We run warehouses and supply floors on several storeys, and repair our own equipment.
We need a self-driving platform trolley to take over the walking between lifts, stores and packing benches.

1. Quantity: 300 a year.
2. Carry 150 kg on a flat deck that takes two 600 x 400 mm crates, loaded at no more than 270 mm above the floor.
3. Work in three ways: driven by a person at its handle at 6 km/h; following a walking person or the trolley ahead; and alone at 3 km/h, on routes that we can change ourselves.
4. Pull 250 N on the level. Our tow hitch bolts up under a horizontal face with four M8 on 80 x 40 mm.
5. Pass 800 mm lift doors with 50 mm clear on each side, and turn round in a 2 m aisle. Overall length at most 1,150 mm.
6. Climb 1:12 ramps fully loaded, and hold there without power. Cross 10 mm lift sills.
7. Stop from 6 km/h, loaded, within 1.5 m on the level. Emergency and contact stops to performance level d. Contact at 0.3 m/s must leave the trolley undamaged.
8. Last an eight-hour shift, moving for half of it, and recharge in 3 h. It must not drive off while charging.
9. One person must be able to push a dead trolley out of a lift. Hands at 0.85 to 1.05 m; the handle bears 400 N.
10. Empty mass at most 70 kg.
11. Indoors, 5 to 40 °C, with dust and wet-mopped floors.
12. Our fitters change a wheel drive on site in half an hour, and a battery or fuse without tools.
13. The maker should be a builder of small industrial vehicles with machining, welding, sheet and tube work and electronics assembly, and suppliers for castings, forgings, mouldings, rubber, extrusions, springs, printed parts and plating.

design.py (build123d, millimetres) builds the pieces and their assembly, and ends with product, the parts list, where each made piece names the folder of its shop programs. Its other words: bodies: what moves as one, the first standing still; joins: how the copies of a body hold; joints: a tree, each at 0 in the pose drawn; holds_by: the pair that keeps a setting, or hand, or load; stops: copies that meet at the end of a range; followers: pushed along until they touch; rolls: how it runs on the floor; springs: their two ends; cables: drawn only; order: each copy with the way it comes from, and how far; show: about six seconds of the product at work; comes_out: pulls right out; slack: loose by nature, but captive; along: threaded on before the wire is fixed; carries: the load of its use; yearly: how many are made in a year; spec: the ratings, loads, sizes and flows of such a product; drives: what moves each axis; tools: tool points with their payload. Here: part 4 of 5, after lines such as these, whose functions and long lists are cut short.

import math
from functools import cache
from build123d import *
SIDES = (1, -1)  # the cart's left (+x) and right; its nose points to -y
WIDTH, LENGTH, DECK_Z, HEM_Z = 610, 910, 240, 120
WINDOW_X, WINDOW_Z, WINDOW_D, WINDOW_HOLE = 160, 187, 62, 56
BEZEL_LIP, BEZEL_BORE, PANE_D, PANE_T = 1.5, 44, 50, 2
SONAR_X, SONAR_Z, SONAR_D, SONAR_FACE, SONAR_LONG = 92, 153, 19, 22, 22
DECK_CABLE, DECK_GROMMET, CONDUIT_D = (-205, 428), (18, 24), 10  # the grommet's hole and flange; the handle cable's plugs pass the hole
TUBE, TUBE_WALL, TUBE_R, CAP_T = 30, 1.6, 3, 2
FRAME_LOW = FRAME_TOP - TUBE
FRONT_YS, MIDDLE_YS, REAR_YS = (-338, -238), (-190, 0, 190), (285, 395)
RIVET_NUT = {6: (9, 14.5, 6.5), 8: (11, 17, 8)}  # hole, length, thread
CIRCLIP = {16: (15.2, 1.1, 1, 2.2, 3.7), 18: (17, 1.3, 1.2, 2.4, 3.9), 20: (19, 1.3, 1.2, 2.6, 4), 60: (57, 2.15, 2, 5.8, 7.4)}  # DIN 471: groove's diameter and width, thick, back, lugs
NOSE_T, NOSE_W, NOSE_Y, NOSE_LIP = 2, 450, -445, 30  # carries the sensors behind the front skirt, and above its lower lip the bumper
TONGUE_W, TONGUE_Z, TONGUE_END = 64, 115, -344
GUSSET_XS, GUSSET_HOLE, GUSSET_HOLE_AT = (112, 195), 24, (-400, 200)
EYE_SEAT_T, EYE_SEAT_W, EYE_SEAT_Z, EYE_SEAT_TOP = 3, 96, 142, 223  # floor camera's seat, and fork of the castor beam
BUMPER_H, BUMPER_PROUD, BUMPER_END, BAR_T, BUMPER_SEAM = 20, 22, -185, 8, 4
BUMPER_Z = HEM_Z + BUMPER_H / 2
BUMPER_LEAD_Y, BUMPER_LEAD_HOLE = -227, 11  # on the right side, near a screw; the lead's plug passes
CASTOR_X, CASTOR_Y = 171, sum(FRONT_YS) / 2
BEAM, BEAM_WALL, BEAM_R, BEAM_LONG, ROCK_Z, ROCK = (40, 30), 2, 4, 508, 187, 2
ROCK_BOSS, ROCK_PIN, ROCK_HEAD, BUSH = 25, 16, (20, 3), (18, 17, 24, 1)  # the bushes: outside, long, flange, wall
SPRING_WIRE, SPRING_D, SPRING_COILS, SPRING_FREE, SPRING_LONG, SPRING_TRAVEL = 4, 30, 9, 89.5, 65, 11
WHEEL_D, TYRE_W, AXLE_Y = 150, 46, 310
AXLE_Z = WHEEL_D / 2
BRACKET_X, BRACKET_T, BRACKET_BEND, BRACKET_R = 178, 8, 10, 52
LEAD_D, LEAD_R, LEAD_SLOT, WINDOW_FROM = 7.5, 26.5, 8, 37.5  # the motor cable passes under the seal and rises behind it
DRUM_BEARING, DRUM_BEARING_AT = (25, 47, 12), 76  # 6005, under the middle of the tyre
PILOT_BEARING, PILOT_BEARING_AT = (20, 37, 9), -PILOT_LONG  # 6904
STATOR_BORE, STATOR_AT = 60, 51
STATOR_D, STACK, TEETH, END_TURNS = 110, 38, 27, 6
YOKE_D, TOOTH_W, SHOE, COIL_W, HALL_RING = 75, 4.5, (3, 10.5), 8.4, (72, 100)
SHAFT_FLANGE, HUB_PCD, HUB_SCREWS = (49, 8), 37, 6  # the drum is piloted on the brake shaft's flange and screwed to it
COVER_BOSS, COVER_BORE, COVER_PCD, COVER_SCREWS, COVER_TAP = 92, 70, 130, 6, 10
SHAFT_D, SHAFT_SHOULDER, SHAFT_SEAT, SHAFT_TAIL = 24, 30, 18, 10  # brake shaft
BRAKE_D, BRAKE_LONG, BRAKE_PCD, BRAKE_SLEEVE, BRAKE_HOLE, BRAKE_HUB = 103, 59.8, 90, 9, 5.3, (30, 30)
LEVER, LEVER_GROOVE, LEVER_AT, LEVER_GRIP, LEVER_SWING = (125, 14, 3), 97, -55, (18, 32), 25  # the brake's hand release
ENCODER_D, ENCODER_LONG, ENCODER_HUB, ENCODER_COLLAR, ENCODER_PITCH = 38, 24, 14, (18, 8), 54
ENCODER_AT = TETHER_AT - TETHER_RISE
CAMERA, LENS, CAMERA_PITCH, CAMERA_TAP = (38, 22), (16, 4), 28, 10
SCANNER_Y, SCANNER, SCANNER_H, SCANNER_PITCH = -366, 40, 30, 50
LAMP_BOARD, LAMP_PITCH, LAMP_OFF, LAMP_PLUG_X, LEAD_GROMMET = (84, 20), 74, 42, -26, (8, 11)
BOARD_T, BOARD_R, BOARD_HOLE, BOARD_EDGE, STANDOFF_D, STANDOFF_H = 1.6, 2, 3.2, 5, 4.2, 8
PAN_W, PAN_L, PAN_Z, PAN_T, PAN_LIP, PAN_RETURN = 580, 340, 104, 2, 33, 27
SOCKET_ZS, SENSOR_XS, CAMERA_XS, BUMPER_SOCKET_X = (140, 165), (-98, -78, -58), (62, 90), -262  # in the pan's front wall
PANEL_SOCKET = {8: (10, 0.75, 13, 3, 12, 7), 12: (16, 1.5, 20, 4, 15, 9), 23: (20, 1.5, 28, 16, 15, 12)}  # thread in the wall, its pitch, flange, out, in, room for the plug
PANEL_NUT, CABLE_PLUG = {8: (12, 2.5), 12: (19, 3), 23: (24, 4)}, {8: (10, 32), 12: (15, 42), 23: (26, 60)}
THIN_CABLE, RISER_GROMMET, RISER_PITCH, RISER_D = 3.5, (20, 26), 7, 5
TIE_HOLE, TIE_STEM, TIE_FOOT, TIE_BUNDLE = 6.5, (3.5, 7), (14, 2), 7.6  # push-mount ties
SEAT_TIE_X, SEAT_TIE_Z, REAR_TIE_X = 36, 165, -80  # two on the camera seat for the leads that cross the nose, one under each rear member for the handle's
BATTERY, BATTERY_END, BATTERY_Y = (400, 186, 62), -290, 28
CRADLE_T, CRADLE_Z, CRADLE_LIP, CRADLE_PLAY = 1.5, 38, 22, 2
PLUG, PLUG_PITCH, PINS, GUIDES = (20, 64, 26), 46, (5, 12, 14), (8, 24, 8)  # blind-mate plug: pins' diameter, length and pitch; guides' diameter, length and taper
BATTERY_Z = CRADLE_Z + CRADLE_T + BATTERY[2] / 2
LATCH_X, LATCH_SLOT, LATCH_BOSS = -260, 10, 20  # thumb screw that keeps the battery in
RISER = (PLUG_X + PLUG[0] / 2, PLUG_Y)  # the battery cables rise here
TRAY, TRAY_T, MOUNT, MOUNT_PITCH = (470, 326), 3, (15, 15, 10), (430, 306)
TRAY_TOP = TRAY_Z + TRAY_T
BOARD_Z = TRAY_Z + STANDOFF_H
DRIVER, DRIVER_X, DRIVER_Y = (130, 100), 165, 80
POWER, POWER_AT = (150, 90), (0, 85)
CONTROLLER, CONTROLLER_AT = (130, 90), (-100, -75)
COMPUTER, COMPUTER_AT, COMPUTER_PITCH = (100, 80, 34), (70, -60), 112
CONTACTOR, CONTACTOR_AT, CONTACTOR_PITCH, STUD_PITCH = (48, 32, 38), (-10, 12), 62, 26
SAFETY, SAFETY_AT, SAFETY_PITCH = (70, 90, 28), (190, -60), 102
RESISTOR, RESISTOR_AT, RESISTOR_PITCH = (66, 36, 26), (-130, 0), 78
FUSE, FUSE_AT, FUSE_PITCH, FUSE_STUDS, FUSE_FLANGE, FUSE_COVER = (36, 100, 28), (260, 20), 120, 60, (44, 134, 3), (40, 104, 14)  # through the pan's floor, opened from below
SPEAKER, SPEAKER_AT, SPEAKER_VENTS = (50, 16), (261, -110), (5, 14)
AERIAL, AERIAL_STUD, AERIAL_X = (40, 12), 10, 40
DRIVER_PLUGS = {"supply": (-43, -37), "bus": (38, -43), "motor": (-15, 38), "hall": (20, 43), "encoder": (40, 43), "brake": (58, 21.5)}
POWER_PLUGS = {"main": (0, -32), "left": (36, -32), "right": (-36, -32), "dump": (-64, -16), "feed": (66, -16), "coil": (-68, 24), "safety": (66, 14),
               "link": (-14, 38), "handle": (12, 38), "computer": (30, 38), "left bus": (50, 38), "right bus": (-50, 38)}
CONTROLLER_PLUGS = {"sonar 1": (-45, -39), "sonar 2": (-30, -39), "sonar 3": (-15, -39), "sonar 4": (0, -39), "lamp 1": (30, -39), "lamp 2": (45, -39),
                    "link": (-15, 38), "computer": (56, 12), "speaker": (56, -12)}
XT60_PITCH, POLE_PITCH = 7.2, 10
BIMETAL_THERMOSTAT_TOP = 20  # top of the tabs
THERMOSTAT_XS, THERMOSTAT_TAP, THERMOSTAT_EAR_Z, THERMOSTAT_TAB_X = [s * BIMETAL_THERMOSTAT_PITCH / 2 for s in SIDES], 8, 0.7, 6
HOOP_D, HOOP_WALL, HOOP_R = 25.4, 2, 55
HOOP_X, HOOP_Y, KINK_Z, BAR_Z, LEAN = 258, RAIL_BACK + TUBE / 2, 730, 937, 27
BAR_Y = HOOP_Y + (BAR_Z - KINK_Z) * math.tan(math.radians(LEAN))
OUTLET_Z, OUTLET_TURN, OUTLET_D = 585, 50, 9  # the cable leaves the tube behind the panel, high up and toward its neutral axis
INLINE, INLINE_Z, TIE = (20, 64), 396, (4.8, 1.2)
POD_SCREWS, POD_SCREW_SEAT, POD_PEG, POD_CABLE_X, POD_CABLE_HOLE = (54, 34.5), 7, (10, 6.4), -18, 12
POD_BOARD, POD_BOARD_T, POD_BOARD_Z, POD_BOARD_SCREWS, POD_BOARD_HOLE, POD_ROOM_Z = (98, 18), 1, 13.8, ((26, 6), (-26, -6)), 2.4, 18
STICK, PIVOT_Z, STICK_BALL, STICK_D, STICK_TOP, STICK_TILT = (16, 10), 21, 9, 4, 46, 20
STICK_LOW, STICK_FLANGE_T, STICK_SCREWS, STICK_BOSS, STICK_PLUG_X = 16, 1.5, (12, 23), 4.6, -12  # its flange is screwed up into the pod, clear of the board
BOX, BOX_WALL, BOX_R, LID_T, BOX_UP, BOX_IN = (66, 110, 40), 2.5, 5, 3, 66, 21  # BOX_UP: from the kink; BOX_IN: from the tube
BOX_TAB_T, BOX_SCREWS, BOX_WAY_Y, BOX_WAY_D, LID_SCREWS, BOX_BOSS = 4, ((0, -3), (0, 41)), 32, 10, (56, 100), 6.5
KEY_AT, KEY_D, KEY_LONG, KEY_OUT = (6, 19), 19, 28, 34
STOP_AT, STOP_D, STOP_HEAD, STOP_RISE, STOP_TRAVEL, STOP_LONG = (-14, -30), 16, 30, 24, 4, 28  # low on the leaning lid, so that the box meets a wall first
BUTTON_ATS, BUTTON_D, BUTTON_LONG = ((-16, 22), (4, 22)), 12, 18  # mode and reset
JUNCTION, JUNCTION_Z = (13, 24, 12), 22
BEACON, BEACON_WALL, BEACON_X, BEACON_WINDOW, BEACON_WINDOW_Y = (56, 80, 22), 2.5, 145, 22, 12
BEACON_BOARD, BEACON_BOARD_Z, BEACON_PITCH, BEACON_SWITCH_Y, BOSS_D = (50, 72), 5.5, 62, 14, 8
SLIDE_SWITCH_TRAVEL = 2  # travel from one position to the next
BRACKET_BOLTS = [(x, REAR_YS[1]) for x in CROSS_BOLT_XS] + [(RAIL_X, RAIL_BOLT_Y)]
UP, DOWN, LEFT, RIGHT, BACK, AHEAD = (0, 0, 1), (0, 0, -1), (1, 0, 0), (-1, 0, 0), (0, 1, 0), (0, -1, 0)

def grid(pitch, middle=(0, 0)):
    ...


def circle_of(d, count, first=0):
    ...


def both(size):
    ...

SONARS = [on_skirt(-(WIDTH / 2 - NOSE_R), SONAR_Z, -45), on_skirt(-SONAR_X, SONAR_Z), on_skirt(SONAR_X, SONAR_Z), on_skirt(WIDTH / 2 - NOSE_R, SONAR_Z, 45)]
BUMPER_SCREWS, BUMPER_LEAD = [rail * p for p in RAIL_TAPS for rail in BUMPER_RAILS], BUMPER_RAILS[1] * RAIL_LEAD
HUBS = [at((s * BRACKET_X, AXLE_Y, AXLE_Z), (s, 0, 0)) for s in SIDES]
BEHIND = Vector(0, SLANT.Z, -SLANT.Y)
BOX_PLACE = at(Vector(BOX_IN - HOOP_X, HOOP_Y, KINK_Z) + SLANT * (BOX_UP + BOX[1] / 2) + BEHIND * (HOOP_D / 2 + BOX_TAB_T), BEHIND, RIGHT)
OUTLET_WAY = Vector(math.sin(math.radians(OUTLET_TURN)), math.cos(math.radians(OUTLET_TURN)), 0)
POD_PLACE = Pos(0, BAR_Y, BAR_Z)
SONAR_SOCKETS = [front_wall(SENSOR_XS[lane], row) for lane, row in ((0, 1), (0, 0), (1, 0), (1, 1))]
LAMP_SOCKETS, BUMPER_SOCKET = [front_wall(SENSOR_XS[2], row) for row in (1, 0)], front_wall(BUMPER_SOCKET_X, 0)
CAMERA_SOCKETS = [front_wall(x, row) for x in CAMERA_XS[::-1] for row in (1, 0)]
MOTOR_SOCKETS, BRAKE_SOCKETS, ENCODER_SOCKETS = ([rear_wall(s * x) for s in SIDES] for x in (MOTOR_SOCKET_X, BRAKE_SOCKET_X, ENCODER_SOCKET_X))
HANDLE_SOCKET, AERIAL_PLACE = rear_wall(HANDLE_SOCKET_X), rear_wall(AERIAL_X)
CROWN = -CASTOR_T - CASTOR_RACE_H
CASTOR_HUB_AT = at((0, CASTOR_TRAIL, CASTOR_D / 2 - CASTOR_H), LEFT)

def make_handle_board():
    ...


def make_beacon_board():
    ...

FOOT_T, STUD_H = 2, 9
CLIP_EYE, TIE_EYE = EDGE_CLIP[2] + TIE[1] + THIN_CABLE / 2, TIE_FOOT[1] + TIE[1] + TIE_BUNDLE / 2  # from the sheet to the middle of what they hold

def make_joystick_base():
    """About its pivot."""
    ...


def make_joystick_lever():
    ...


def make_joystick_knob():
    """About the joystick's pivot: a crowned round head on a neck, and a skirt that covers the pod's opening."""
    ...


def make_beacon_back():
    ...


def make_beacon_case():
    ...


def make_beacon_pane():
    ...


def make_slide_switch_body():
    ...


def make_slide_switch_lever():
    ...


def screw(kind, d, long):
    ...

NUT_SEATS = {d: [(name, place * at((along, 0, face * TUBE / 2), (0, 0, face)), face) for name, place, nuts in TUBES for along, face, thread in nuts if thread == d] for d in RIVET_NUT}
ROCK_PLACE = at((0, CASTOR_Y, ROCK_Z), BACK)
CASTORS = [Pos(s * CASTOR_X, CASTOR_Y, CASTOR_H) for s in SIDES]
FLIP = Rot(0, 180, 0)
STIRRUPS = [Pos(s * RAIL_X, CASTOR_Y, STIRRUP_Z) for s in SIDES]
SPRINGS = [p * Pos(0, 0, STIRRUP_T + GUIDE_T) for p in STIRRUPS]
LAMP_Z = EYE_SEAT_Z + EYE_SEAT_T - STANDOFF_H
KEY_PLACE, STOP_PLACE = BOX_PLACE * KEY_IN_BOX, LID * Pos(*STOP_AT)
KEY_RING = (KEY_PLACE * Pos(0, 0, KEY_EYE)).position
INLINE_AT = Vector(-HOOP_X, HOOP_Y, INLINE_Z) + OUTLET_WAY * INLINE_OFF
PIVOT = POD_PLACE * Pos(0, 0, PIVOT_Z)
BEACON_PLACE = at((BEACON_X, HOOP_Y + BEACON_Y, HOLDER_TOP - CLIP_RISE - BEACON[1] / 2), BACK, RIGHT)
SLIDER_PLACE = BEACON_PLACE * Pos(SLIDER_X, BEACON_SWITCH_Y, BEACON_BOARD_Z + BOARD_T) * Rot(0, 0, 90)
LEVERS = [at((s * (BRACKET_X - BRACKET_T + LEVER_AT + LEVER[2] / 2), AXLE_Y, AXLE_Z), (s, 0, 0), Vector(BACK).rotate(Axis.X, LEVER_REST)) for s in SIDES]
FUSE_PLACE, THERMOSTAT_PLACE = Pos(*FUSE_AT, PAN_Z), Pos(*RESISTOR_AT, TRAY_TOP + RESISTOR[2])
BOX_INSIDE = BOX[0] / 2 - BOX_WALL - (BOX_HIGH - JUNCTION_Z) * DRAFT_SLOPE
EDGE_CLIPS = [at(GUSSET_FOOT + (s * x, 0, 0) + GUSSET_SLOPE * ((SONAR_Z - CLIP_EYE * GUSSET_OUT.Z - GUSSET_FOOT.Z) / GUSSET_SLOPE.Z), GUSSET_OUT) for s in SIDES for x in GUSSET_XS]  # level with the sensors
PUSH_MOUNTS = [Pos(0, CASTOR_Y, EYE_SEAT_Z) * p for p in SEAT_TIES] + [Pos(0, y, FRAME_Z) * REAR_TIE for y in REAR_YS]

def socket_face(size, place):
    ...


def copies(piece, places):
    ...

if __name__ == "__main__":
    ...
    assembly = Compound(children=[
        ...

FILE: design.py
        *copies(screw("TAPPING", 2.9, 13), [POD_PLACE * Pos(*p, -POD_SCREW_SEAT) * FLIP for p in grid(POD_SCREWS)]),  # Pod screw
        POD_PLACE * Pos(0, 0, POD_BOARD_Z) * make_handle_board(),  # Handle board-1
        *copies(screw("TAPPING", 2.2, 6.5), [POD_PLACE * Pos(*p, POD_BOARD_Z) * FLIP for p in POD_BOARD_SCREWS]),  # Handle board screw
        PIVOT * make_joystick_base(),  # Joystick base-1
        *copies(screw("TAPPING", 2.2, 6.5), [POD_PLACE * Pos(*p, STICK_LOW) * FLIP for p in grid(STICK_SCREWS)]),  # Joystick screw
        PIVOT * make_joystick_lever(),  # Joystick lever-1
        PIVOT * make_joystick_knob(),  # Joystick knob-1
        BEACON_PLACE * make_beacon_back(),  # Beacon back-1
        BEACON_PLACE * make_beacon_case(),  # Beacon case-1
        BEACON_PLACE * Pos(0, BEACON_WINDOW_Y, BEACON[2] - PANE_T) * make_beacon_pane(),  # Beacon pane-1
        BEACON_PLACE * Pos(0, 0, BEACON_BOARD_Z) * make_beacon_board(),  # Beacon board-1
        SLIDER_PLACE * make_slide_switch_body(),  # Beacon switch-1
        SLIDER_PLACE * make_slide_switch_lever(),  # Beacon slider-1
    ])


# ---------------------------------------------------------------- product

def n(name, *numbers):
    """Names of copies: n("Rail", 2) is both rails, n("Rail", 2, 2) the second alone."""
    first, last = (1, *(numbers or (1,)))[-2:]
    return [f"{name}-{k}" for k in range(first, last + 1)]


def one(*names, k=1):
    return [f"{name}-{k}" for name in names]


def made(name, material, finish, folder=None):
    return {name: {"folder": folder or name.lower().replace(" ", "_"), "material": material, "finish": finish}}


def bought(name, what, finish=None, grams=None, material=None, **more):
    return {name: {key: value for key, value in dict(bought=what, finish=finish, grams=grams, material=material, **more).items() if value is not None}}


def thread(d, start, end, male=False, pitch=None):
    return {"male": male, "d": d, "pitch": pitch or {3: 0.5, 4: 0.7, 6: 1, 8: 1.25}[d], "from": list(start), "to": list(end)}


def panel_thread(d, pitch):
    return {"threads": [thread(d, (0, 0, 0), (0, 0, -10), True, pitch)]}


def nut_thread(d, pitch, high):
    return {"threads": [thread(d, (0, 0, 0), (0, 0, high), False, pitch)]}


def put(names, way=None, travel=None, **more):
    return {"put": names, **({"from": list(way), "travel": travel} if way else {}), **more}


def group(name, steps, way, travel):
    return [{"group": name, "steps": steps}, put(["@" + name], way, travel)]


def out_of(place):
    return tuple(place.z_axis.direction)


def lead(d, finish, *corners):
    """A cable on the frame along straight runs, each corner rounded to three diameters or to its own radius."""
    points = [Vector(*tuple(c)[:3]) for c in corners]
    ways = [(b - a).normalized() for a, b in zip(points, points[1:])]
    through = [(points[0], ways[0])]
    for corner, p, u, v in zip(corners[1:], points[1:], ways, ways[1:]):
        reach = (tuple(corner)[3:] or (3.2 * d,))[0] * math.tan(math.radians(u.get_angle(v)) / 2)
        through += [(p - u * reach, u), (p + v * reach, v)]
    through.append((points[-1], ways[-1]))
    kept = [(p, u) for k, (p, u) in enumerate(through) if k == 0 or (p - through[k - 1][0]).length > 0.5]
    return {"d": d, "finish": finish + " rubber", "through": [["frame", [round(v, 2) for v in p], [round(v, 4) for v in u]] for p, u in kept]}


def arch(d, finish, start, end, z):
    """A cable that rises from one terminal, runs level at z and drops onto another."""
    return lead(d, finish, start, (*start[:2], z), (*end[:2], z), end)


def plug(plugs, middle, name, aside=0):
    return (middle[0] + plugs[name][0], middle[1] + plugs[name][1] + aside, BOARD_Z + BOARD_T)


def power(name, aside=0):
    return plug(POWER_PLUGS, POWER_AT, name, aside)

def control(name):
    return plug(CONTROLLER_PLUGS, CONTROLLER_AT, name)


def driver(s, name, aside=0):
    return plug(DRIVER_PLUGS, (s * DRIVER_X, DRIVER_Y), name, aside)


def in_box(x, y, z):
    return (BOX_PLACE * Pos(x, y, z)).position


def tail(size, place, more=0):
    """Where a socket's wires leave it, inside the pan."""
    return (place * Pos(0, 0, -PANEL_SOCKET[size][4] - more)).position


def lead_end(size, place, more=0):
    """Where a cable enters its plug, outside the pan."""
    return (socket_face(size, place) * Pos(0, 0, CABLE_PLUG[size][1] + more)).position


def pigtail(size, place, end, finish="black", d=2.5, z=SOCKET_ZS[1]):
    """From a socket in the wall to its terminal inside."""
    return lead(d, finish, tail(size, place), tail(size, place, 3 * d), (*end[:2], z), end)


def front_lead(size, place, *corners):
    """From a sensor to its plug; the last run goes straight back under the castor beam."""
    return lead(THIN_CABLE, "black", *corners, lead_end(size, place))


def lane(place, y, z=None):
    return (place.position.X, y, z or place.position.Z)


def over_seat(k, *xs):
    """In line with the camera seat's ties, which hold three leads each: 0 lies on top, 1 in front, 2 behind."""
    y, z = circle_of(TIE_BUNDLE - THIN_CABLE, 3, 90)[k]
    eye = (PUSH_MOUNTS[0] * Pos(0, 0, TIE_EYE)).position
    return [(x, eye.Y + y, eye.Z + z) for x in xs]


def on_gussets(k):
    """Through the edge clips of one side, from the outside inward."""
    return [(clip * Pos(0, 0, CLIP_EYE)).position for clip in EDGE_CLIPS[2 * k:2 * k + 2][::-1]]


def safety(side, k):
    return (SAFETY_AT[0] + side * (SAFETY[0] / 2 - 10), SAFETY_AT[1] + 5 * k - 2.5, TRAY_TOP + SAFETY[2] - 2)


def drive_cables(k):
    s, high = SIDES[k], SOCKET_ZS[1]
    on_axle = lambda z, up: (s * (BRACKET_X + z), AXLE_Y, AXLE_Z + up)
    coil, disc, rise, motor = LEVER_AT + 1 - BRACKET_T / 4, ENCODER_AT - ENCODER_LONG / 2, LEAD_SLOT / 2, MOTOR_SOCKETS[k]
    poles = [(x + u, y, z) for x, y, z in [driver(s, "motor")] for u in (-POLE_PITCH, 0, POLE_PITCH)]
    return [lead(6, "black", lead_end(23, motor), lead_end(23, motor, 8), (s * (BRACKET_X + rise), AXLE_Y - 28, high), on_axle(rise, high - AXLE_Z), on_axle(rise, LEAD_R),
                 on_axle(WINDOW_FROM + 2, LEAD_R), on_axle(STATOR_AT - END_TURNS + 2, YOKE_D / 2 - 4)),
            lead(THIN_CABLE, "grey", lead_end(8, BRAKE_SOCKETS[k]), lead_end(8, BRAKE_SOCKETS[k], 20), on_axle(coil, high - AXLE_Z), on_axle(coil, BRAKE_D / 2)),
            lead(4, "grey", lead_end(12, ENCODER_SOCKETS[k]), lead_end(12, ENCODER_SOCKETS[k], 20), on_axle(disc, high - AXLE_Z), on_axle(disc, ENCODER_D / 2)),
            *[pigtail(23, motor, pole, finish, 3) for pole, finish in zip(poles, ("yellow", "green", "blue"))], pigtail(23, motor, driver(s, "hall"), "grey"),
            pigtail(8, BRAKE_SOCKETS[k], driver(s, "brake"), "grey", z=high + 10), pigtail(8, BRAKE_SOCKETS[k], safety(1, 2 * s), "yellow", z=high + 25),
            pigtail(12, ENCODER_SOCKETS[k], driver(s, "encoder"), "grey", z=high + 15)]


def drive_steps(k):
    """Each drive is built and run on the bench, and goes under the frame whole."""
    out, back = (SIDES[k - 1], 0, 0), (-SIDES[k - 1], 0, 0)
    this = lambda *names: one(*names, k=k)
    some = lambda name, count: n(name, count * (k - 1) + 1, count * k)
    cover = [put(this("Wheel cover")), put(this("Lip seal"), back, 15), put(this("Cover O-ring"), in_place="opened")]
    shaft = [put(this("Brake shaft")), put(this("Drum bearing inner ring", "Drum bearing outer ring"), back, 205)]
    drum = [put(this("Wheel drum")), put(this("Tyre"), in_place="poured"), put(this("Magnet rotor"), back, 70)]
    motor = [put(this("Axle")), *group(f"cover {k}", cover, out, 90), put(this("Stator key"), UP, 70), put(this("Stator core", "Stator winding", "Hall sensor ring"), out, 70), put(this("Stator circlip"), out, 20),
             *group(f"brake shaft {k}", shaft, out, 210), put(this("Pilot bearing inner ring", "Pilot bearing outer ring"), back, 115), put(this("Bearing circlip"), back, 105),
             *group(f"drum {k}", drum, out, 80), put(some("Hub screw", HUB_SCREWS), out, 20), put(some("Cover screw", COVER_SCREWS), back, 50)]
    plate = [put(this("Encoder plate")), put(this("Brake seal"), back, 15)]
    drive = [put(one(("Left bracket", "Right bracket")[k - 1])), *group(f"hub motor {k}", motor, out, 240), put(some("Axle screw", 4), back, 30), put(this("Shaft key"), UP, 20),
             put(this("Brake body", "Brake rotor", "Brake dust ring", "Brake lever", "Brake lever grip"), back, 110), put(this("Brake circlip"), back, 70),
             *group(f"encoder plate {k}", plate, back, 50), put(some("Brake screw", 3), back, 75), put(this("Encoder body", "Encoder hub", "Encoder tether"), back, 40),
             put(some("Encoder screw", 2), back, 40), put(this("Encoder set screw"), DOWN, 30)]
    return [*group(f"drive {k}", drive, DOWN, 210), put(some("Bracket bolt", len(BRACKET_BOLTS)), DOWN, 200)]


def spring_steps(k):
    """Each spring slides in over its fork, squeezed in a clamp until its bolt is home."""
    stack = [put(one("Stirrup", k=k)), put(one("Spring guide", k=k), UP, 50), put(one("Beam spring", k=k), UP, 50), put(one("Spring guide", k=k + 2), UP, 35)]
    return [*group(f"spring {k}", stack, (SIDES[k - 1], 0, 0), 50), put(one("Spring bolt", k=k), DOWN, 100)]


def wheel_body(k):
    return (one("Wheel drum", "Wheel cover", "Tyre", "Magnet rotor", "Pilot bearing inner ring", "Drum bearing inner ring", "Bearing circlip", "Lip seal", "Cover O-ring", "Brake shaft", "Shaft key",
                "Brake rotor", "Brake circlip", "Encoder hub", "Encoder set screw", k=k) + n("Cover screw", COVER_SCREWS * (k - 1) + 1, COVER_SCREWS * k) + n("Hub screw", HUB_SCREWS * (k - 1) + 1, HUB_SCREWS * k))


def socket_and_plug(size, socket, plug, what, grams):
    shank, pitch, _, out, inside, room = PANEL_SOCKET[size]
    return {**bought(socket, f"sealed panel socket M{size}, {what}, IP67, with wires", "nickel", grams[0], "brass",
                     threads=[thread(shank, (0, 0, 0), (0, 0, -inside), True, pitch), thread(size, (0, 0, out), (0, 0, out - room), False, 1)]),
            **bought(plug, f"moulded cable plug M{size}, {what}, IP67", "black plastic", grams[1], "TPU", threads=[thread(size, (0, 0, 0), (0, 0, 1 - room), True, 1)])}


def circlip_name(d):
    return f"shaft circlip DIN 471 {d} x {CIRCLIP[d][2]}, groove {CIRCLIP[d][0]} x {CIRCLIP[d][1]}"


def joined(how, *pairs):
    return [[a, b, how] for firsts, seconds in pairs for a, b in zip(firsts, seconds * len(firsts) if len(seconds) == 1 else seconds)]


STEEL, BLACK, RED, SATIN = "mild steel S235", "black paint", "#d8202c", "#1c1c1e plastic"
MOTOR = "frameless outer-rotor motor 122 x 38, 24 V 250 W, 11 N m rated, 20 N m peak, 0.8 N m/A, Hall sensors"
BRAKE = "twin-disc spring-applied brake 16 N m, 24 V 25 W, bore 18, 103 x 59.8, with dust ring, latching hand release and its positive-opening microswitch"
ENCODER = "hollow-shaft encoder 38 mm, bore 10, 1024 lines, 5 V, IP65, with spring tether"
FUSE_BOX = "sealed bulkhead fuse box with snap-on cover: MAXI fuse 50 A, blade fuses 3 A and 5 A"
THERMOSTAT = "bimetal disc thermostat, 100 C, opens when hot, 10 A"
SLIDE_SWITCH = "slide switch SPDT, 8.6 x 4.4, 2 mm travel, lever 4, right angle"
CASTOR = "plate castor with 125 x 37 wheel, rubber tread on a nylon centre, plate 100 x 85, 200 kg"
JOYSTICK = "two-axis Hall joystick 16 mm, sprung to centre, 3.3 V, with steel flange, and lead with JST SH plug"
KEY_SWITCH, STOP_BUTTON, PUSH_BUTTON = "panel key switch 19 mm, 2 positions with detent, 5 A", "short-body emergency stop switch 16 mm, head 30, turn to reset, 2 NC 3 A", "panel push button 12 mm, momentary, 2 A"
CAMERA_THREADS = [thread(3, (x, 0, 0), (x, 0, -CAMERA_TAP)) for x in both(CAMERA_PITCH)]
PORT_Z, (COMPUTER_FRONT, COMPUTER_BACK) = TRAY_TOP + 12, (COMPUTER_AT[1] + y for y in both(COMPUTER[1]))
FUSE_IN, FUSE_OUT = ((FUSE_AT[0], FUSE_AT[1] - s * FUSE_STUDS / 2, PAN_Z + FUSE[2] + STUD_H) for s in SIDES)
POLE_IN, POLE_OUT = ((CONTACTOR_AT[0] + s * STUD_PITCH / 2, CONTACTOR_AT[1], TRAY_TOP + CONTACTOR[2] + STUD_H) for s in SIDES)
PLUS, MINUS = ((RISER[0], RISER[1] + y, BATTERY_Z + PLUG[2] / 2) for y in both(RISER_PITCH))
CAMERA_BACK, GUSSET_Y, GUSSET_Z = NOSE_Y + NOSE_T + CAMERA[1], *GUSSET_HOLE_AT
CAMERA_TAILS = [[(s * WINDOW_X, y, GUSSET_Z - 4) for y in (CAMERA_BACK, GUSSET_Y)] for s in SIDES]
SONAR_TAILS = [[(p * Pos(0, 0, -SONAR_LONG - more)).position for more in (0, free)] for p, free in zip(SONARS, (48, 20, 20, 48))]
CLIP_Y, REAR_TIE_Z = on_gussets(0)[0].Y, FRAME_LOW - TIE_EYE
IN_TUBE, JUNCTION_X = -BOX_TAB_T - HOOP_D / 2 - 6, BOX_INSIDE - JUNCTION[0]
UPRIGHT = Vector(-HOOP_X, HOOP_Y, 0)
WHEELS, CROSS_MEMBERS = ("left", "right"), n("Front member", 2) + n("Middle member", 3) + n("Rear member", 2)
CAMERA_SIDE = (CAMERA[0] / 2, CASTOR_Y, EYE_SEAT_Z + EYE_SEAT_T + 15)
PAST_TONGUE = [[0, 0, -8], [0, 8, 0], [0, 0, -50]]
FRONT_SOCKETS, REAR_SOCKETS = n("Socket M8", 7) + n("Socket M12", 4), n("Socket M8", 8, 9) + n("Socket M12", 5, 6) + n("Handle cable socket") + n("Motor socket", 2)
FRONT_SOCKET_NUTS, REAR_SOCKET_NUTS = n("Socket nut M10", 7) + n("Socket nut M16", 4), n("Socket nut M10", 8, 9) + n("Socket nut M16", 5, 7) + n("Socket nut M20", 2)

product = {
    "name": "Self-driving platform trolley",
    "yearly": 300,
    "pieces": {
        **{k: v for name in ("Rail", "Rail cap", "Front member", "Middle member", "Rear member", "Handle socket", "Castor seat", "Camera seat", "Nose plate", "Nose gusset", "Bumper hanger", "Hanger gusset", "Hitch plate",
                             "Left bracket", "Right bracket", "Hoop core", "Box tab", "Castor beam", "Beam boss", "Beam fork", "Stirrup", "Beacon holder") for k, v in made(name, STEEL, BLACK).items()},
        **made("Beam pin", "stainless steel 303", "stainless steel"),
        **made("Beam spring", "spring steel", BLACK),
        **made("Spring guide", "acetal (POM)", "black plastic"),
        **made("Handle hoop", "structural steel S355", BLACK),  # drawn precision tube
        **made("Cross panel", "steel DC01", BLACK),
        **made("Deck sheet", "aluminium 5052-H32", "aluminium"),
        **made("Deck shell", "ABS", RED + " plastic"),
        **made("Window bezel", "ABS", "black plastic"),
        **made("Window pane", "acrylic", "#26242a plastic"),  # passes infrared
        **made("Beacon pane", "acrylic", "#26242a plastic"),  # passes infrared
        **made("Hood pane", "acrylic", "clear"),
        **made("Bumper rail", "aluminium 6061-T6", "aluminium"),
        **made("Axle", "aluminium 6061-T6", "#2a2c30 anodised aluminium"),
        **made("Brake shaft", "steel C45", "blackened steel"),
        **made("Wheel drum", "aluminium 6061-T6", "#2a2c30 anodised aluminium"),
        **made("Wheel cover", "aluminium 6061-T6", "#2a2c30 anodised aluminium"),
        **made("Encoder plate", "aluminium 6061-T6", "#2a2c30 anodised aluminium"),
        **made("Tyre", "rubber NR", "#8d908a rubber"),
        **made("Belly pan", "aluminium 5052-H32", "#a81a22 paint"),
        **made("Battery cradle", "galvanised steel DX51D", "zinc steel"),
        **made("Electronics tray", "aluminium 5052-H32", "aluminium"),
        **{k: v for name in ("Switch box", "Box lid", "Pod top", "Pod bottom") for k, v in made(name, "ABS", SATIN).items()},
        **made("Camera hood", "PA12", SATIN),
        **made("Joystick knob", "PA12", SATIN),
        **made("Lamp lens", "acrylic", "#5cf0b4 plastic"),
        **made("Beacon back", "PA12", RED + " plastic"),
        **made("Beacon case", "PA12", RED + " plastic"),
        **made("Key tag", "acrylic", RED + " plastic"),
        **{k: v for name in ("Driver", "Power", "Controller", "Lamp", "Handle", "Beacon") for k, v in made(name + " board", "FR4", "green plastic").items()},

        **bought("Castor plate", CASTOR, "zinc steel", 304, "zinc steel"),
        **bought("Castor fork", CASTOR, "zinc steel", 430, "zinc steel"),
        **bought("Castor wheel", CASTOR, "#c8cacc plastic", 180, "PA6"),
        **bought("Castor tread", CASTOR, "#26282c rubber", 178, "rubber"),
        **bought("Beam bush", "flanged composite bush 16 x 18 x 17, flange 24", "tin-plated steel", 8.3, STEEL),
        **bought("Pin shim", "shim ring DIN 988 16 x 22 x 1", "steel", 1.4, "spring steel"),
        **bought("Beam plug", "ribbed end plug for 40 x 30 x 2 tube", "black plastic", 5, "HDPE"),
        **bought("Stator core", MOTOR, "steel", 1220, "electrical steel M270-35A"),
        **bought("Stator winding", MOTOR, "copper", 560, "copper"),
        **bought("Hall sensor ring", MOTOR, "green plastic", 6, "FR4"),
        **bought("Magnet rotor", MOTOR, "nickel", 575, STEEL),
        **bought("Brake body", BRAKE, BLACK, 1940, STEEL),
        **bought("Brake rotor", BRAKE, "dark grey paint", 240, STEEL),
        **bought("Brake dust ring", BRAKE, "black rubber", 12, "rubber NBR"),
        **bought("Brake lever", BRAKE, BLACK, 45, STEEL),
        **bought("Brake lever grip", BRAKE, "#d8d8d0 plastic", 8, "PA6"),
        **bought("Encoder body", ENCODER, "black plastic", 70, "aluminium"),
        **bought("Encoder tether", ENCODER, "stainless steel", 3, "stainless spring steel 301", flexible=True),
        **bought("Encoder hub", ENCODER, "stainless steel", 20, "stainless steel 303",
                 threads=[thread(3, *[(0, -d / 2, -ENCODER_LONG - ENCODER_COLLAR[1] / 2) for d in (ENCODER_COLLAR[0], SHAFT_TAIL)])]),
        **bought("Drum bearing inner ring", "ball bearing 6005-2RS, 25 x 47 x 12", "steel", 28, "bearing steel 100Cr6"),
        **bought("Drum bearing outer ring", "ball bearing 6005-2RS, 25 x 47 x 12", "steel", 52, "bearing steel 100Cr6"),
        **bought("Pilot bearing inner ring", "ball bearing 6904-2RS, 20 x 37 x 9", "steel", 13, "bearing steel 100Cr6"),
        **bought("Pilot bearing outer ring", "ball bearing 6904-2RS, 20 x 37 x 9", "steel", 24, "bearing steel 100Cr6"),
        **bought("Lip seal", "rotary shaft seal 65 x 80 x 8, type A, nbr", "black rubber", 24, "rubber"),
        **bought("Brake seal", "rotary shaft seal 10 x 22 x 7, type A, nbr", "black rubber", 4, "rubber"),
        **bought("Cover O-ring", "ORING 119x1.5"),
        **{k: v for name, d, grams in (("Pin circlip", ROCK_PIN, 0.8), ("Brake circlip", SHAFT_SEAT, 1.1), ("Bearing circlip", PILOT_BEARING[0], 1.3), ("Stator circlip", STATOR_BORE, 13.3))
           for k, v in bought(name, circlip_name(d), "blackened steel", grams, "spring steel", flexible=True).items()},
        **bought("Stator key", "parallel key DIN6885 A 8 x 7 x 20, steel C45", "steel", 8, "steel C45"),
        **bought("Shaft key", "parallel key DIN6885 A 6 x 6 x 25, steel C45", "steel", 6.7, "steel C45"),
        **bought("Battery", "lithium iron phosphate battery pack 25.6 V 24 Ah, 60 A, with protection board, thermistor and 10 A charging socket with drive inhibit", "#e4e4e6 paint", 6200, "aluminium",
                 threads=[thread(6, *[(LATCH_X - BATTERY_END, y - BATTERY[1] / 2, 0) for y in (-CRADLE_PLAY / 2, 12)])]),
        **bought("Battery plug", "floating blind-mate battery connector, 2 poles, 60 A, with guide pins, 2 mm float", "black plastic", 80, "PA6-GF30", threads=[thread(4, (PLUG[0], y, 0), (PLUG[0] - 10, y, 0)) for y in both(PLUG_PITCH)]),
        **bought("Contactor", "DC contactor 24 V coil 3 W, 80 A, with mirror contact", "black plastic", 180, "PA6-GF30"),
        **bought("Main fuse", FUSE_BOX, "black plastic", 110, "PA6-GF30"),
        **bought("Fuse cover", FUSE_BOX, "black plastic", 22, "PA6"),
        **bought("Safety controller", "safety relay module 24 V 3 W, PL d: two-channel stop, 8k2 safety edge, three interlock, contactor feedback and reset inputs, two force-guided contacts 6 A", "yellow plastic", 180, "PA6"),
        **bought("Braking resistor", "aluminium-housed braking resistor 2 ohm, 100 W, 500 W for 5 s", "gold anodised aluminium", 115, "aluminium",
                 threads=[thread(3, (x, 0, RESISTOR[2]), (x, 0, RESISTOR[2] - THERMOSTAT_TAP)) for x in THERMOSTAT_XS]),
        **bought("Thermostat body", THERMOSTAT, "black plastic", 2.4, "phenolic"),
        **bought("Thermostat cap", THERMOSTAT, "aluminium", 0.8, "aluminium"),
        **bought("Thermostat bracket", THERMOSTAT, "zinc steel", 1.5, "zinc steel"),
        **bought("Thermostat tabs", THERMOSTAT, "tin", 1.4, "tinned brass"),
        **bought("Gap pad", "thermal gap pad 84 x 24 x 6, 3 W/mK, insulating", "grey rubber", 34, "silicone"),
        **bought("Pan gasket", "self-adhesive closed-cell EPDM foam tape 20 x 2, punched for the screws", "black foam", 12, "foam"),
        **socket_and_plug(8, "Socket M8", "Plug M8", "4 poles, 3 A", (6, 6)),
        **socket_and_plug(12, "Socket M12", "Plug M12", "5 poles, shielded, 4 A", (21, 16)),
        **socket_and_plug(12, "Handle cable socket", "Handle cable plug", "12 poles, 1.5 A", (21, 16)),
        **socket_and_plug(23, "Motor socket", "Motor plug", "3 poles of 30 A and 6 for signals", (50, 70)),
        **{k: v for size, grams in ((8, 1), (12, 3), (23, 6)) for d, pitch in [PANEL_SOCKET[size][:2]]
           for k, v in bought(f"Socket nut M{d}", f"panel nut M{d} x {pitch}", "nickel", grams, "brass", **nut_thread(d, pitch, PANEL_NUT[size][1])).items()},
        **bought("Vision computer", "embedded vision computer 12 V 15 W with heat sink and Wi-Fi", "#3a3c40 anodised aluminium", 380, "aluminium"),
        **bought("Beacon camera", "infrared camera 38 x 38, M12 lens, USB 5 V, IP65", "black plastic", 50, "aluminium", threads=CAMERA_THREADS),
        **bought("Floor camera", "global-shutter camera 38 x 38, wide-angle M12 lens, USB 5 V, IP65", "black plastic", 50, "aluminium", threads=CAMERA_THREADS),
        **bought("Laser scanner", "laser range scanner 40 x 40, class 1, USB 5 V", "black plastic", 60, "PC"),
        **bought("Ultrasonic sensor", "snap-in ultrasonic range sensor for a 19 mm hole, sealed, 12 V", "#3a1416 plastic", 14, "PBT-GF30"),
        **bought("Bumper edge", "pressure-sensitive safety edge 20 x 14, 1150 long, with 8k2 end resistor", "black rubber", 260, "rubber EPDM"),
        **bought("Speaker", "splash-proof loudspeaker 50 mm, polyester cone, 8 ohm, 1 W", "zinc steel", 37, "zinc steel"),
        **bought("Aerial", "puck aerial 2.4 GHz, M10 stud", "black plastic", 25, "ABS", threads=[thread(AERIAL_STUD, (0, 0, 0), (0, 0, -8), True, 1)]),
        **bought("Aerial nut", "panel nut M10 x 1", "nickel", 2, "brass", **nut_thread(AERIAL_STUD, 1, 3)),
        **bought("Joystick base", JOYSTICK, "black plastic", 9, "PA6"),
        **bought("Joystick lever", JOYSTICK, "steel", 3, "stainless steel 303"),
        **bought("Key switch", KEY_SWITCH, "chrome", 30, "zinc", **panel_thread(KEY_D, 1)),
        **bought("Key", KEY_SWITCH, "nickel", 14, "brass"),
        **bought("Key switch nut", "panel nut M19 x 1", "nickel", 3, "brass", **nut_thread(KEY_D, 1, 3)),
        **bought("Stop button body", STOP_BUTTON, "black plastic", 10, "PA6", **panel_thread(STOP_D, 1)),
        **bought("Stop button head", STOP_BUTTON, "red plastic", 6, "PA6"),
        **bought("Stop button nut", "panel nut M16 x 1", "nickel", 3, "brass", **nut_thread(STOP_D, 1, 4)),
        **bought("Push button", PUSH_BUTTON, "black plastic", 6, "aluminium", **panel_thread(BUTTON_D, 0.75)),
        **bought("Push button nut", "panel nut M12 x 0.75", "nickel", 1, "brass", **nut_thread(BUTTON_D, 0.75, 3)),
        **bought("Junction block", "spring-clamp terminal block, 12 poles, 6 A", "grey plastic", 8, "PA6"),
        **bought("Beacon switch", SLIDE_SWITCH, "zinc steel", 0.37, "zinc steel"),
        **bought("Beacon slider", SLIDE_SWITCH, "black plastic", 0.04, "acetal (POM)"),
        **bought("Handgrip", "wrap-around rubber handgrip for 25.4 tube, 31 x 130", "black rubber", 36, "rubber EPDM"),
        **bought("Deck collar", "rubber pipe collar for 25.4 tube, 37 x 9", "black rubber", 5, "rubber EPDM"),
        **bought("Inline plug", "M12 inline plug and socket, 12 poles, A-coded", "black plastic", 40, "PA6"),
        **bought("Cable tie", "cable tie 4.8 x 200", "black plastic", 1, "PA6", flexible=True),
        **bought("Edge clip", "edge clip for 1 to 3 mm sheet, with cable tie 4.8 x 150", "black plastic", 1.5, "PA6", flexible=True),
        **bought("Push-mount tie", "fir-tree push-mount cable tie 4.8 x 150, for a 6.5 mm hole", "black plastic", 1.5, "PA6", flexible=True),
        **bought("Deck grommet", "split strain-relief rubber grommet for an 18 mm hole and a 10 mm conduit, 4 mm panel", "black rubber", 2, "rubber", flexible=True),
        **bought("Lead grommet", "sealing rubber grommet for an 8 mm hole and a 3.5 mm cable, 3 mm panel", "black rubber", 0.5, "rubber", flexible=True),
        **bought("Tube grommet", "rubber grommet for a 9 mm hole in tube, 9 x 7", "black rubber", 0.3, "rubber", flexible=True),
        **bought("Small grommet", "split sealing rubber grommet for a 20 mm hole and two 5 mm cables, 2 mm panel", "black rubber", 3, "rubber", flexible=True),
        **bought("Tray mount", "rubber buffer mount 15 x 15 M4, two studs", "black rubber", 8, "rubber",
                 threads=[thread(4, (0, 0, 0), (0, 0, -MOUNT[2]), True), thread(4, (0, 0, MOUNT[1]), (0, 0, MOUNT[1] + MOUNT[2]), True)]),
        **{k: v for d, (_, long, deep) in RIVET_NUT.items() for k, v in bought(f"Rivet nut M{d}", f"blind rivet nut M{d}, reduced head, sheet 0.5-3, steel", "zinc steel", {6: 3.4, 8: 5.3}[d], "zinc steel",
                                                                                threads=[thread(d, (0, 0, deep - long), (0, 0, -long))]).items()},
        **bought("Pan nut", "blind rivet nut M6, flat head, sheet 0.5-3, steel", "zinc steel", 4.3, "zinc steel", threads=[thread(6, (0, 0, RIVET_NUT[6][2] - RIVET_NUT[6][1]), (0, 0, -RIVET_NUT[6][1]))]),
        **bought("Deck screw", "flat-head socket screw M6 x 20, head 17 x 1.5", "#9a1620 paint", 6.7, "zinc steel", threads=[thread(6, (0, 0, 0), (0, 0, -20), True)]),
        **bought("Deck sleeve", "round spacer M6 x 2, bore 6.4, outside 10, steel", "zinc steel", 0.7, "zinc steel"),
        **bought("Battery screw", "knurled thumb screw DIN 653 M6 x 12, with nylon locking patch", "zinc steel", 25, "zinc steel", threads=[thread(6, (0, 0, 0), (0, 0, -12), True)]),
        **bought("Bumper sleeve", "round spacer M5 x 10, bore 5.3, outside 10, aluminium", "aluminium", 1.5, "aluminium"),
        **{k: v for name, what in (("Bumper screw", "ISO4762 M5x18"), ("Bracket bolt", "ISO4762 M8x25"), ("Castor bolt", "ISO4762 M8x20"), ("Spring bolt", "ISO4762 M8x90"), ("Handle bolt", "ISO4762 M8x20"),
                                   ("Lock nut M8", "ISO7040 M8"), ("Lock nut M4", "ISO10511 M4"),
                                   ("Axle screw", "ISO10642 M6x20"), ("Cover screw", "ISO7380 M4x12"), ("Hub screw", "ISO7380 M5x12"), ("Brake screw", "ISO4762 M5x70"), ("Encoder screw", "ISO7045 M3x5"),
                                   ("Encoder set screw", "ISO4026 M3x4"), ("Sensor screw", "ISO7045 M3x10"), ("Board screw", "ISO7045 M3x6"), ("Thermostat screw", "ISO7045 M3x6"), ("Pan screw", "ISO7380 M6x20"), ("Cradle screw", "ISO7380 M5x8"),
                                   ("Unit screw", "ISO7380 M4x8"), ("Case screw", "TAPPING 2.9x13"), ("Handle board screw", "TAPPING 2.2x6.5"), ("Joystick screw", "TAPPING 2.2x6.5"), ("Pod screw", "TAPPING 2.9x13"),
                                   ("Standoff", "STANDOFF M3x8"), ("Clinch nut M3", "CLINCH M3"), ("Clinch nut M4", "CLINCH M4"), ("Clinch nut M5", "CLINCH M5")) for k, v in bought(name, what).items()},
    },
    "bodies": {
        "frame": ["Rail-1"],
        **{f"{side} wheel": wheel_body(k + 1) for k, side in enumerate(WHEELS)},
        **{f"{side} brake lever": one("Brake lever", "Brake lever grip", k=k + 1) for k, side in enumerate(WHEELS)},
        "castor beam": one("Castor beam", "Beam boss") + n("Beam bush", 2) + n("Beam plug", 2) + n("Beam fork", 2) + n("Castor seat", 2) + n("Castor plate", 2) + n("Castor bolt", 8) + n("Lock nut M8", 8),
        **{f"{side} stirrup": one("Stirrup", "Spring guide", k=k + 1) for k, side in enumerate(WHEELS)},
        **{f"{side} castor": one("Castor fork", k=k + 1) for k, side in enumerate(WHEELS)},
        **{f"{side} castor wheel": one("Castor wheel", "Castor tread", k=k + 1) for k, side in enumerate(WHEELS)},
        "joystick": one("Joystick lever", "Joystick knob"), "key": one("Key"), "key tag": one("Key tag"), "stop button": one("Stop button head"),
        "beacon switch": one("Beacon slider"), "fuse cover": one("Fuse cover"),
    },
    "joins": [
        # MIG fillet welds; those round the electronics bay run all round
        *joined("weld", (CROSS_MEMBERS, ["Rail-1"]), (CROSS_MEMBERS, ["Rail-2"]), (n("Handle socket", 2), ["Rear member-2"]), (n("Bumper hanger", 2), n("Rail", 2)),
                (n("Front member", 2), n("Camera seat")), (n("Castor seat", 2) + n("Beam boss"), n("Castor beam")), (n("Rear member", 2), n("Hitch plate")),
                (n("Nose gusset", 4) + n("Nose plate"), ["Front member-1"]), (n("Nose gusset", 4), n("Nose plate")), (one("Cross panel", "Box tab") + n("Hoop core", 2), n("Handle hoop")),
                (n("Hanger gusset", 4), n("Bumper hanger", 2) * 2), (n("Hanger gusset", 4), n("Rail", 2) * 2), (n("Beam fork", 2), n("Castor beam")), (n("Beam fork", 2), n("Castor seat", 2)),
                (n("Beacon holder"), n("Cross panel")), (n("Rail cap", 4), n("Rail", 2) * 2), (n("Handle socket", 2), n("Rail cap", 3, 4))),
        # Rivet nuts are upset behind the tube's wall; their bulge isn't drawn
        *joined("crimp", *[(n(f"Rivet nut M{d}", len(seats)), [tube for tube, _, _ in seats]) for d, seats in NUT_SEATS.items()],
                (n("Pan nut", 4), ["Middle member-1"]), (n("Pan nut", 5, 8), ["Middle member-3"])),
        # Clinch nuts and standoffs are keyed in by the sheet that they displace; the seals' cases, the beam's plugs and two grommets are sprung in, all drawn at their seats' sizes
        *joined("press", (n("Clinch nut M5", 6) + n("Clinch nut M4", 9, 10) + n("Small grommet"), n("Belly pan")), (n("Clinch nut M3", 2), n("Nose plate")),
                (n("Clinch nut M4", 8) + n("Standoff", 5, 20), n("Electronics tray")), (n("Standoff", 4), n("Camera seat")), (n("Beam bush", 2), n("Beam boss")), (n("Beam plug", 2), n("Castor beam")),
                (n("Drum bearing inner ring", 2), n("Brake shaft", 2)), (n("Pilot bearing inner ring", 2), n("Brake shaft", 2)),
                (n("Lip seal", 2), n("Wheel cover", 2)), (n("Brake seal", 2), n("Encoder plate", 2)), (n("Tube grommet") + n("Deck collar", 2), n("Handle hoop"))),
        *joined("overmould", (n("Tyre", 2), n("Wheel drum", 2))),
        *joined("snap", (n("Ultrasonic sensor", 4), n("Deck shell")), (n("Beacon back"), n("Beacon holder")), (n("Push-mount tie", 2), n("Camera seat")), (n("Push-mount tie", 3, 4), n("Rear member", 2))),
        # Screws without a lock nut get medium thread-locker in metal, which also seals the hub screws, or a nylon patch on the spring bolts and where they pass through ABS, which the liquid would crack; none is listed
        # The camera hood and the floor camera are bedded in silicone on their seat
        *joined("glue", (n("Window bezel", 2), n("Deck shell")), (n("Window pane", 2), n("Window bezel", 2)), (n("Hood pane"), n("Camera hood")), (one("Camera hood", "Floor camera"), n("Camera seat")), (n("Bumper rail", 2), n("Bumper edge")),
                (n("Magnet rotor", 2), n("Wheel drum", 2)), (one("Speaker", "Pan gasket"), n("Belly pan")), (n("Junction block"), n("Switch box")), (n("Handgrip", 2), n("Handle hoop")),
                (n("Gap pad", 2), n("Electronics tray")), (n("Lamp lens", 4), n("Pod top") * 2 + n("Pod bottom") * 2), (n("Joystick knob"), n("Joystick lever")), (n("Beacon pane"), n("Beacon case"))),
        *joined("solder", (n("Beacon switch"), n("Beacon board"))),
        *joined("clamp", (one("Pod top", "Pod bottom"), n("Handle hoop")), (n("Edge clip", 4), n("Nose gusset", 4))),
        *joined("tie", (n("Cable tie", 2), n("Handle hoop")), (n("Cable tie", 2), n("Inline plug"))),
    ],

    "joints": [
        *[{"name": f"{side} wheel", "type": "hinge", "on": "frame", "moves": f"{side} wheel", "at": list((hub * Pos(0, 0, DRUM_BEARING_AT)).position), "axis": list(LEFT)} for side, hub in zip(WHEELS, HUBS)],
        *[{"name": f"{side} brake lever", "type": "hinge", "on": "frame", "moves": f"{side} brake lever", "at": list(p.position), "axis": list(LEFT), "range": [-LEVER_SWING, 0],
           "holds_by": one("Brake body", "Brake lever", k=k + 1)} for k, (side, p) in enumerate(zip(WHEELS, LEVERS))],  # pulled down from behind, it frees its wheel, opens the stop circuit and shows under the hem
        {"name": "castor beam", "type": "hinge", "on": "frame", "moves": "castor beam", "at": list(ROCK_PLACE.position), "axis": list(BACK), "range": [-ROCK, ROCK], "holds_by": "load"},  # follows the floor, against its springs
        *[{"name": f"{side} stirrup", "type": "slide", "on": "frame", "moves": f"{side} stirrup", "at": list(p.position), "axis": list(UP), "range": [0, SPRING_TRAVEL]} for side, p in zip(WHEELS, STIRRUPS)],
        *[{"name": f"{side} castor", "type": "hinge", "on": "castor beam", "moves": f"{side} castor", "at": list((c * Pos(0, 0, CROWN)).position), "axis": list(UP)} for side, c in zip(WHEELS, CASTORS)],
        *[{"name": f"{side} castor wheel", "type": "hinge", "on": f"{side} castor", "moves": f"{side} castor wheel", "at": list((c * CASTOR_HUB_AT).position), "axis": list(LEFT)} for side, c in zip(WHEELS, CASTORS)],
        {"name": "joystick", "type": "ball", "on": "frame", "moves": "joystick", "at": list(PIVOT.position), "axis": list(UP), "range": [-STICK_TILT, STICK_TILT],
         "holds_by": one("Joystick base", "Joystick lever")},  # a gimbal that can't turn about its stem, and whose own spring centres it
        {"name": "key", "type": "hinge", "on": "frame", "moves": "key", "at": list(KEY_PLACE.position), "axis": list(out_of(KEY_PLACE)), "range": [-90, 0], "holds_by": one("Key switch", "Key")},  # 0 is on
        {"name": "key tag", "type": "ball", "on": "frame", "moves": "key tag", "at": list(KEY_RING), "axis": list(UP), "slack": True},  # hangs on a cord from the key's eye, which lies on the key's axis
        {"name": "stop button", "type": "slide", "on": "frame", "moves": "stop button", "at": list(STOP_PLACE.position), "axis": list(-BEHIND), "range": [0, STOP_TRAVEL], "holds_by": one("Stop button body", "Stop button head")},
        {"name": "beacon switch", "type": "slide", "on": "frame", "moves": "beacon switch", "at": list(SLIDER_PLACE.position), "axis": list(UP), "range": [0, SLIDE_SWITCH_TRAVEL], "holds_by": one("Beacon switch", "Beacon slider")},
        {"name": "fuse cover", "type": "slide", "on": "frame", "moves": "fuse cover", "at": list(FUSE_PLACE.position), "axis": list(DOWN), "range": [0, 2 * FUSE_COVER[2]], "comes_out": True,
         "holds_by": one("Main fuse", "Fuse cover")},
    ],
    "stops": [*[{"joint": "castor beam", "at": -s * ROCK, "between": [f"Castor seat-{k + 1}", "Front member-1"]} for k, s in enumerate(SIDES)],
              *[{"joint": f"{side} stirrup", "at": 0, "between": one("Stirrup", "Spring bolt", k=k + 1)} for k, side in enumerate(WHEELS)],
              *[{"joint": f"{side} stirrup", "at": SPRING_TRAVEL, "between": n("Spring guide", 4)[k::2]} for k, side in enumerate(WHEELS)]],
    "followers": [{"joint": f"{side} stirrup", "between": one("Stirrup", "Beam fork", k=k + 1), "toward": -1} for k, side in enumerate(WHEELS)],
    "springs": [{"copy": f"Beam spring-{k + 1}", "from": [f"{side} stirrup", list(p.position)], "to": ["frame", list(p.position + (0, 0, SPRING_LONG))]} for k, (side, p) in enumerate(zip(WHEELS, SPRINGS))],
    # Direct drive: 11 N m (14 A) at each 150 wheel pulls 290 N; 1272 degrees a second is 6 km/h, where the motor makes 18 V.
    "drives": [{"joint": f"{side} wheel", "by": one("Stator core", "Magnet rotor", k=k + 1), "rated": 11, "peak": 20, "speed": 1272, "brake": True} for k, side in enumerate(WHEELS)],
    "rolls": {"along": list(AHEAD), "wheels": [[f"{side} {wheel}", f"{tyre}-{k + 1}"] for k, side in enumerate(WHEELS) for wheel, tyre in (("wheel", "Tyre"), ("castor wheel", "Castor tread"))]},
    "tools": [{"on": "Deck shell-1", "at": [0, 0, DECK_Z], "payload_kg": 150}],
    "carries": [{"on": ["Deck shell-1"], "newtons": 1500}],
    # Rails:
    #   battery 25.6 V, 60 A: plug, 50 A fuse and contactor (6 mm2), power board, both driver boards (4 mm2, 25 A peak each); 100 ohm charge their capacitors first.
    #     Above 30.5 V the power board's chopper turns braking energy into heat in the 2 ohm resistor; should it stick on (330 W), the resistor's thermostat opens the stop circuit within half a minute
    #   logic 25.6 V, 1.4 A: 3 A fuse in the fuse box, a diode against reverse, a 10 A relay on the power board; safety controller, contactor coil, and the converters on the power board and both drivers
    #   key 25.6 V, 9 mA: 0.5 A self-resetting fuse, 60 V, on the power board, the handle's cable, the key switch; that relay's coil
    #   permit 25.6 V, 2.3 A: 5 A fuse in the fuse box, the safety controller's second contact, the watchdog relay's second pole; both brake coils and both drivers' gate supplies
    #   12 V, 2 A: power board; vision computer, ultrasonic sensors, floor lamps, chopper and watchdog relay, and behind a 0.5 A self-resetting fuse the handle board and its joystick
    #   5 V, 1 A: power board; controller board and speaker. Cameras and scanner take 5 V from the computer's USB ports
    # Each driver board feeds its motor and reads its Hall sensors (6 mm cable with 1.5 mm2 PTFE cores, potted in the axle),
    # opens its brake (3.5 mm cable, which also carries the hand release's switch; 1.1 A to pull, half of it to hold), and reads its encoder (4 mm cable).
    # The controller board reads the ultrasonic sensors, lights the lamps, and talks CAN to the drivers, the handle board and the computer.
    # Stop circuit: both contacts of the stop button, the bumper edge, both hand releases' switches, the resistor's thermostat, the reset button and the contactor's mirror contact go to the safety controller.
    # It finds shorts between them, won't arm while a brake is latched open, and after any stop stays off until it is reset.
    # Its first contact feeds the contactor's coil, its second the permit rail: when they open, the battery is cut off, the bridges lose their gate supply and the brakes close, whatever the firmware does.
    # The watchdog relay lies in series with both, and holds only while the controller keeps pulsing it.
    # A charger's plug bridges the third pin of the pack's socket, and the protection board then shuts the pack's output: the brakes stay closed, and the cart can't drive off on the cord.
    # Outside plugs of one size carry their supply on the same pins, and each socket on a board has a size of its own for each job.
    # Battery, fuse, phase, driver supply, resistor, thermostat, speaker and switch wires are single cores; the other cables carry all the cores of their plug. The beacon has its own 3 V cell.
    "cables": [
        arch(RISER_D, "red", PLUS, FUSE_IN, 176), arch(5, "red", FUSE_OUT, POLE_IN, 190), arch(5, "red", POLE_OUT, power("main", XT60_PITCH / 2), 192), arch(RISER_D, "black", MINUS, power("main", -XT60_PITCH / 2), 172),
        arch(THIN_CABLE, "red", (*FUSE_AT, PAN_Z + FUSE[2]), power("feed"), 182), arch(3, "grey", power("coil"), (CONTACTOR_AT[0], CONTACTOR_AT[1] + 11, TRAY_TOP + CONTACTOR[2]), 180),
        *[arch(4, finish, power(side, pole), driver(s, "supply", pole), 162) for s, side in zip(SIDES, WHEELS) for pole, finish in zip(both(XT60_PITCH), ("black", "red"))],
        *[arch(3, finish, power("dump", s * 2.5), (RESISTOR_AT[0] + s * (RESISTOR[0] / 2 - 4), RESISTOR_AT[1], TRAY_TOP + RESISTOR[2]), 170) for s, finish in zip(SIDES, ("red", "black"))],
        *[arch(1.5, "yellow", tuple((THERMOSTAT_PLACE * Pos(s * THERMOSTAT_TAB_X, 0, BIMETAL_THERMOSTAT_TOP)).position), safety(-1, -k), 200) for k, s in enumerate(SIDES)],
        *[arch(4, "blue", power(side + " bus"), driver(s, "bus"), 196) for s, side in zip(SIDES, WHEELS)],
        arch(4.5, "grey", power("link"), control("link"), 186),
        arch(4.5, "yellow", power("safety"), safety(-1, 5), 186), arch(2.5, "yellow", (CONTACTOR_AT[0], CONTACTOR_AT[1] - 11, TRAY_TOP + CONTACTOR[2]), safety(-1, 2), 180),
        pigtail(8, BUMPER_SOCKET, safety(-1, -4), "yellow", z=184), pigtail(12, HANDLE_SOCKET, safety(1, 5), "yellow", 3, 198), pigtail(12, HANDLE_SOCKET, power("handle"), d=THIN_CABLE),
        *[arch(1.5, finish, plug(CONTROLLER_PLUGS, CONTROLLER_AT, "speaker", s), (SPEAKER_AT[0], SPEAKER_AT[1] + 3 * s, PAN_Z + PAN_T + SPEAKER[1]), 194) for s, finish in zip(SIDES, ("red", "black"))],
        lead(THIN_CABLE, "red", power("computer"), (*power("computer")[:2], 186), (COMPUTER_AT[0] + 20, COMPUTER_BACK + 22, 186), (COMPUTER_AT[0] + 20, COMPUTER_BACK + 22, PORT_Z), (COMPUTER_AT[0] + 20, COMPUTER_BACK, PORT_Z)),
        lead(3, "blue", control("computer"), (*control("computer")[:2], 160), (-15, -80, 160), (4, -80, PORT_Z), (COMPUTER_AT[0] - COMPUTER[0] / 2, -80, PORT_Z)),
        lead(2.5, "black", (AERIAL_PLACE * Pos(0, 0, -8)).position, (AERIAL_PLACE * Pos(0, 0, -25)).position, (COMPUTER_AT[0], COMPUTER_BACK + 45, AERIAL_PLACE.position.Z),
             (COMPUTER_AT[0], COMPUTER_BACK + 15, PORT_Z), (COMPUTER_AT[0], COMPUTER_BACK, PORT_Z)),
        *[pigtail(8, place, control(name)) for place, name in zip(SONAR_SOCKETS + LAMP_SOCKETS, CONTROLLER_PLUGS)],
        *[lead(THIN_CABLE, "black", tail(12, place), tail(12, place, 10), (COMPUTER_AT[0] + x, COMPUTER_FRONT - 10, PORT_Z), (COMPUTER_AT[0] + x, COMPUTER_FRONT, PORT_Z))
          for place, x in zip(CAMERA_SOCKETS, (30, 15, 0, -15))],
        *drive_cables(0), *drive_cables(1),
        front_lead(12, CAMERA_SOCKETS[0], *CAMERA_TAILS[0], *[lane(CAMERA_SOCKETS[0], y, GUSSET_Z - 4) for y in (GUSSET_Y, GUSSET_Y + 20)], lane(CAMERA_SOCKETS[0], FRONT_YS[0])),
        front_lead(12, CAMERA_SOCKETS[1], *CAMERA_TAILS[1], (20 - GUSSET_XS[0], GUSSET_Y, GUSSET_Z - 4), *over_seat(0, 15, 60), lead_end(12, CAMERA_SOCKETS[1], 25)),
        front_lead(12, CAMERA_SOCKETS[2], CAMERA_SIDE, lane(CAMERA_SOCKETS[2], *CAMERA_SIDE[1:]), lane(CAMERA_SOCKETS[2], CASTOR_Y + 25, CAMERA_SIDE[2]), lead_end(12, CAMERA_SOCKETS[2], 15)),
        front_lead(12, CAMERA_SOCKETS[3], (0, SCANNER_Y, TONGUE_Z), (0, SCANNER_Y, SOCKET_ZS[0]), lane(CAMERA_SOCKETS[3], SCANNER_Y)),
        front_lead(8, SONAR_SOCKETS[0], *SONAR_TAILS[0], *on_gussets(1), lane(SONAR_SOCKETS[0], CLIP_Y, SONAR_Z), lane(SONAR_SOCKETS[0], FRONT_YS[0])),
        front_lead(8, SONAR_SOCKETS[2], *SONAR_TAILS[2], *over_seat(1, 46, -65), lead_end(8, SONAR_SOCKETS[2], 25)),
        front_lead(8, SONAR_SOCKETS[3], *SONAR_TAILS[3], *on_gussets(0), (GUSSET_XS[0] - 15, CLIP_Y, SONAR_Z), *over_seat(2, 52, -58), lead_end(8, SONAR_SOCKETS[3], 25)),
        front_lead(8, SONAR_SOCKETS[1], *SONAR_TAILS[1], (-15, GUSSET_Y, SEAT_TIE_Z), *over_seat(0, -15, -72), lead_end(8, SONAR_SOCKETS[1], 25)),  # its spare length stays ahead of the tie
        front_lead(8, BUMPER_SOCKET, (BUMPER_LEAD * Pos(0, 0, BAR_T)).position, lane(BUMPER_SOCKET, BUMPER_LEAD_Y, BUMPER_Z), lead_end(8, BUMPER_SOCKET, 8)),
        front_lead(8, LAMP_SOCKETS[0], *[(LAMP_PLUG_X, CASTOR_Y + LAMP_OFF, z) for z in (LAMP_Z, SOCKET_ZS[1])], lane(LAMP_SOCKETS[0], CASTOR_Y + LAMP_OFF)),
        front_lead(8, LAMP_SOCKETS[1], *[(LAMP_PLUG_X, CASTOR_Y - LAMP_OFF, z) for z in (LAMP_Z, SOCKET_ZS[1] - 5)], lane(LAMP_SOCKETS[1], CASTOR_Y - LAMP_OFF, SOCKET_ZS[1] - 5),
                   lane(LAMP_SOCKETS[1], CASTOR_Y - 20, SOCKET_ZS[1] - 5), lane(LAMP_SOCKETS[1], CASTOR_Y + 20)),
        lead(6, "black", *[lead_end(12, HANDLE_SOCKET, more) for more in (0, 12)], *[(REAR_TIE_X, y, REAR_TIE_Z) for y in (REAR_YS[0] - TUBE / 2, DECK_CABLE[1])], (*DECK_CABLE, FRAME_LOW - 22), (*DECK_CABLE, FRAME_LOW)),
        lead(CONDUIT_D, "black", (*DECK_CABLE, FRAME_LOW), (*DECK_CABLE, DECK_Z + 14, 36), (INLINE_AT.X, INLINE_AT.Y, INLINE_Z - 80, 80), INLINE_AT),  # in a crush-proof conduit where crates reach it
        lead(5, "black", INLINE_AT + (0, 0, INLINE[1]), INLINE_AT + (0, 0, INLINE[1] + 30), *[UPRIGHT + OUTLET_WAY * out + (0, 0, z) for out, z in ((30, OUTLET_Z - 40), (30, OUTLET_Z), (-7, OUTLET_Z), (-7, OUTLET_Z + 40))],
             UPRIGHT + (0, 0, OUTLET_Z + 80), (-HOOP_X, HOOP_Y, KINK_Z, HOOP_R), in_box(BOX_IN, -BOX_WAY_Y, IN_TUBE), in_box(BOX_IN, -BOX_WAY_Y, JUNCTION_Z), in_box(BOX_IN, -JUNCTION[1] / 2, JUNCTION_Z)),
        lead(3, "black", in_box(BOX_IN, JUNCTION[1] / 2, JUNCTION_Z), in_box(BOX_IN, BOX_WAY_Y, JUNCTION_Z), in_box(BOX_IN, BOX_WAY_Y, IN_TUBE + 6), (-HOOP_X, BAR_Y, BAR_Z, HOOP_R),
             (POD_CABLE_X, BAR_Y, BAR_Z), (POD_CABLE_X, BAR_Y, BAR_Z + POD_BOARD_Z)),
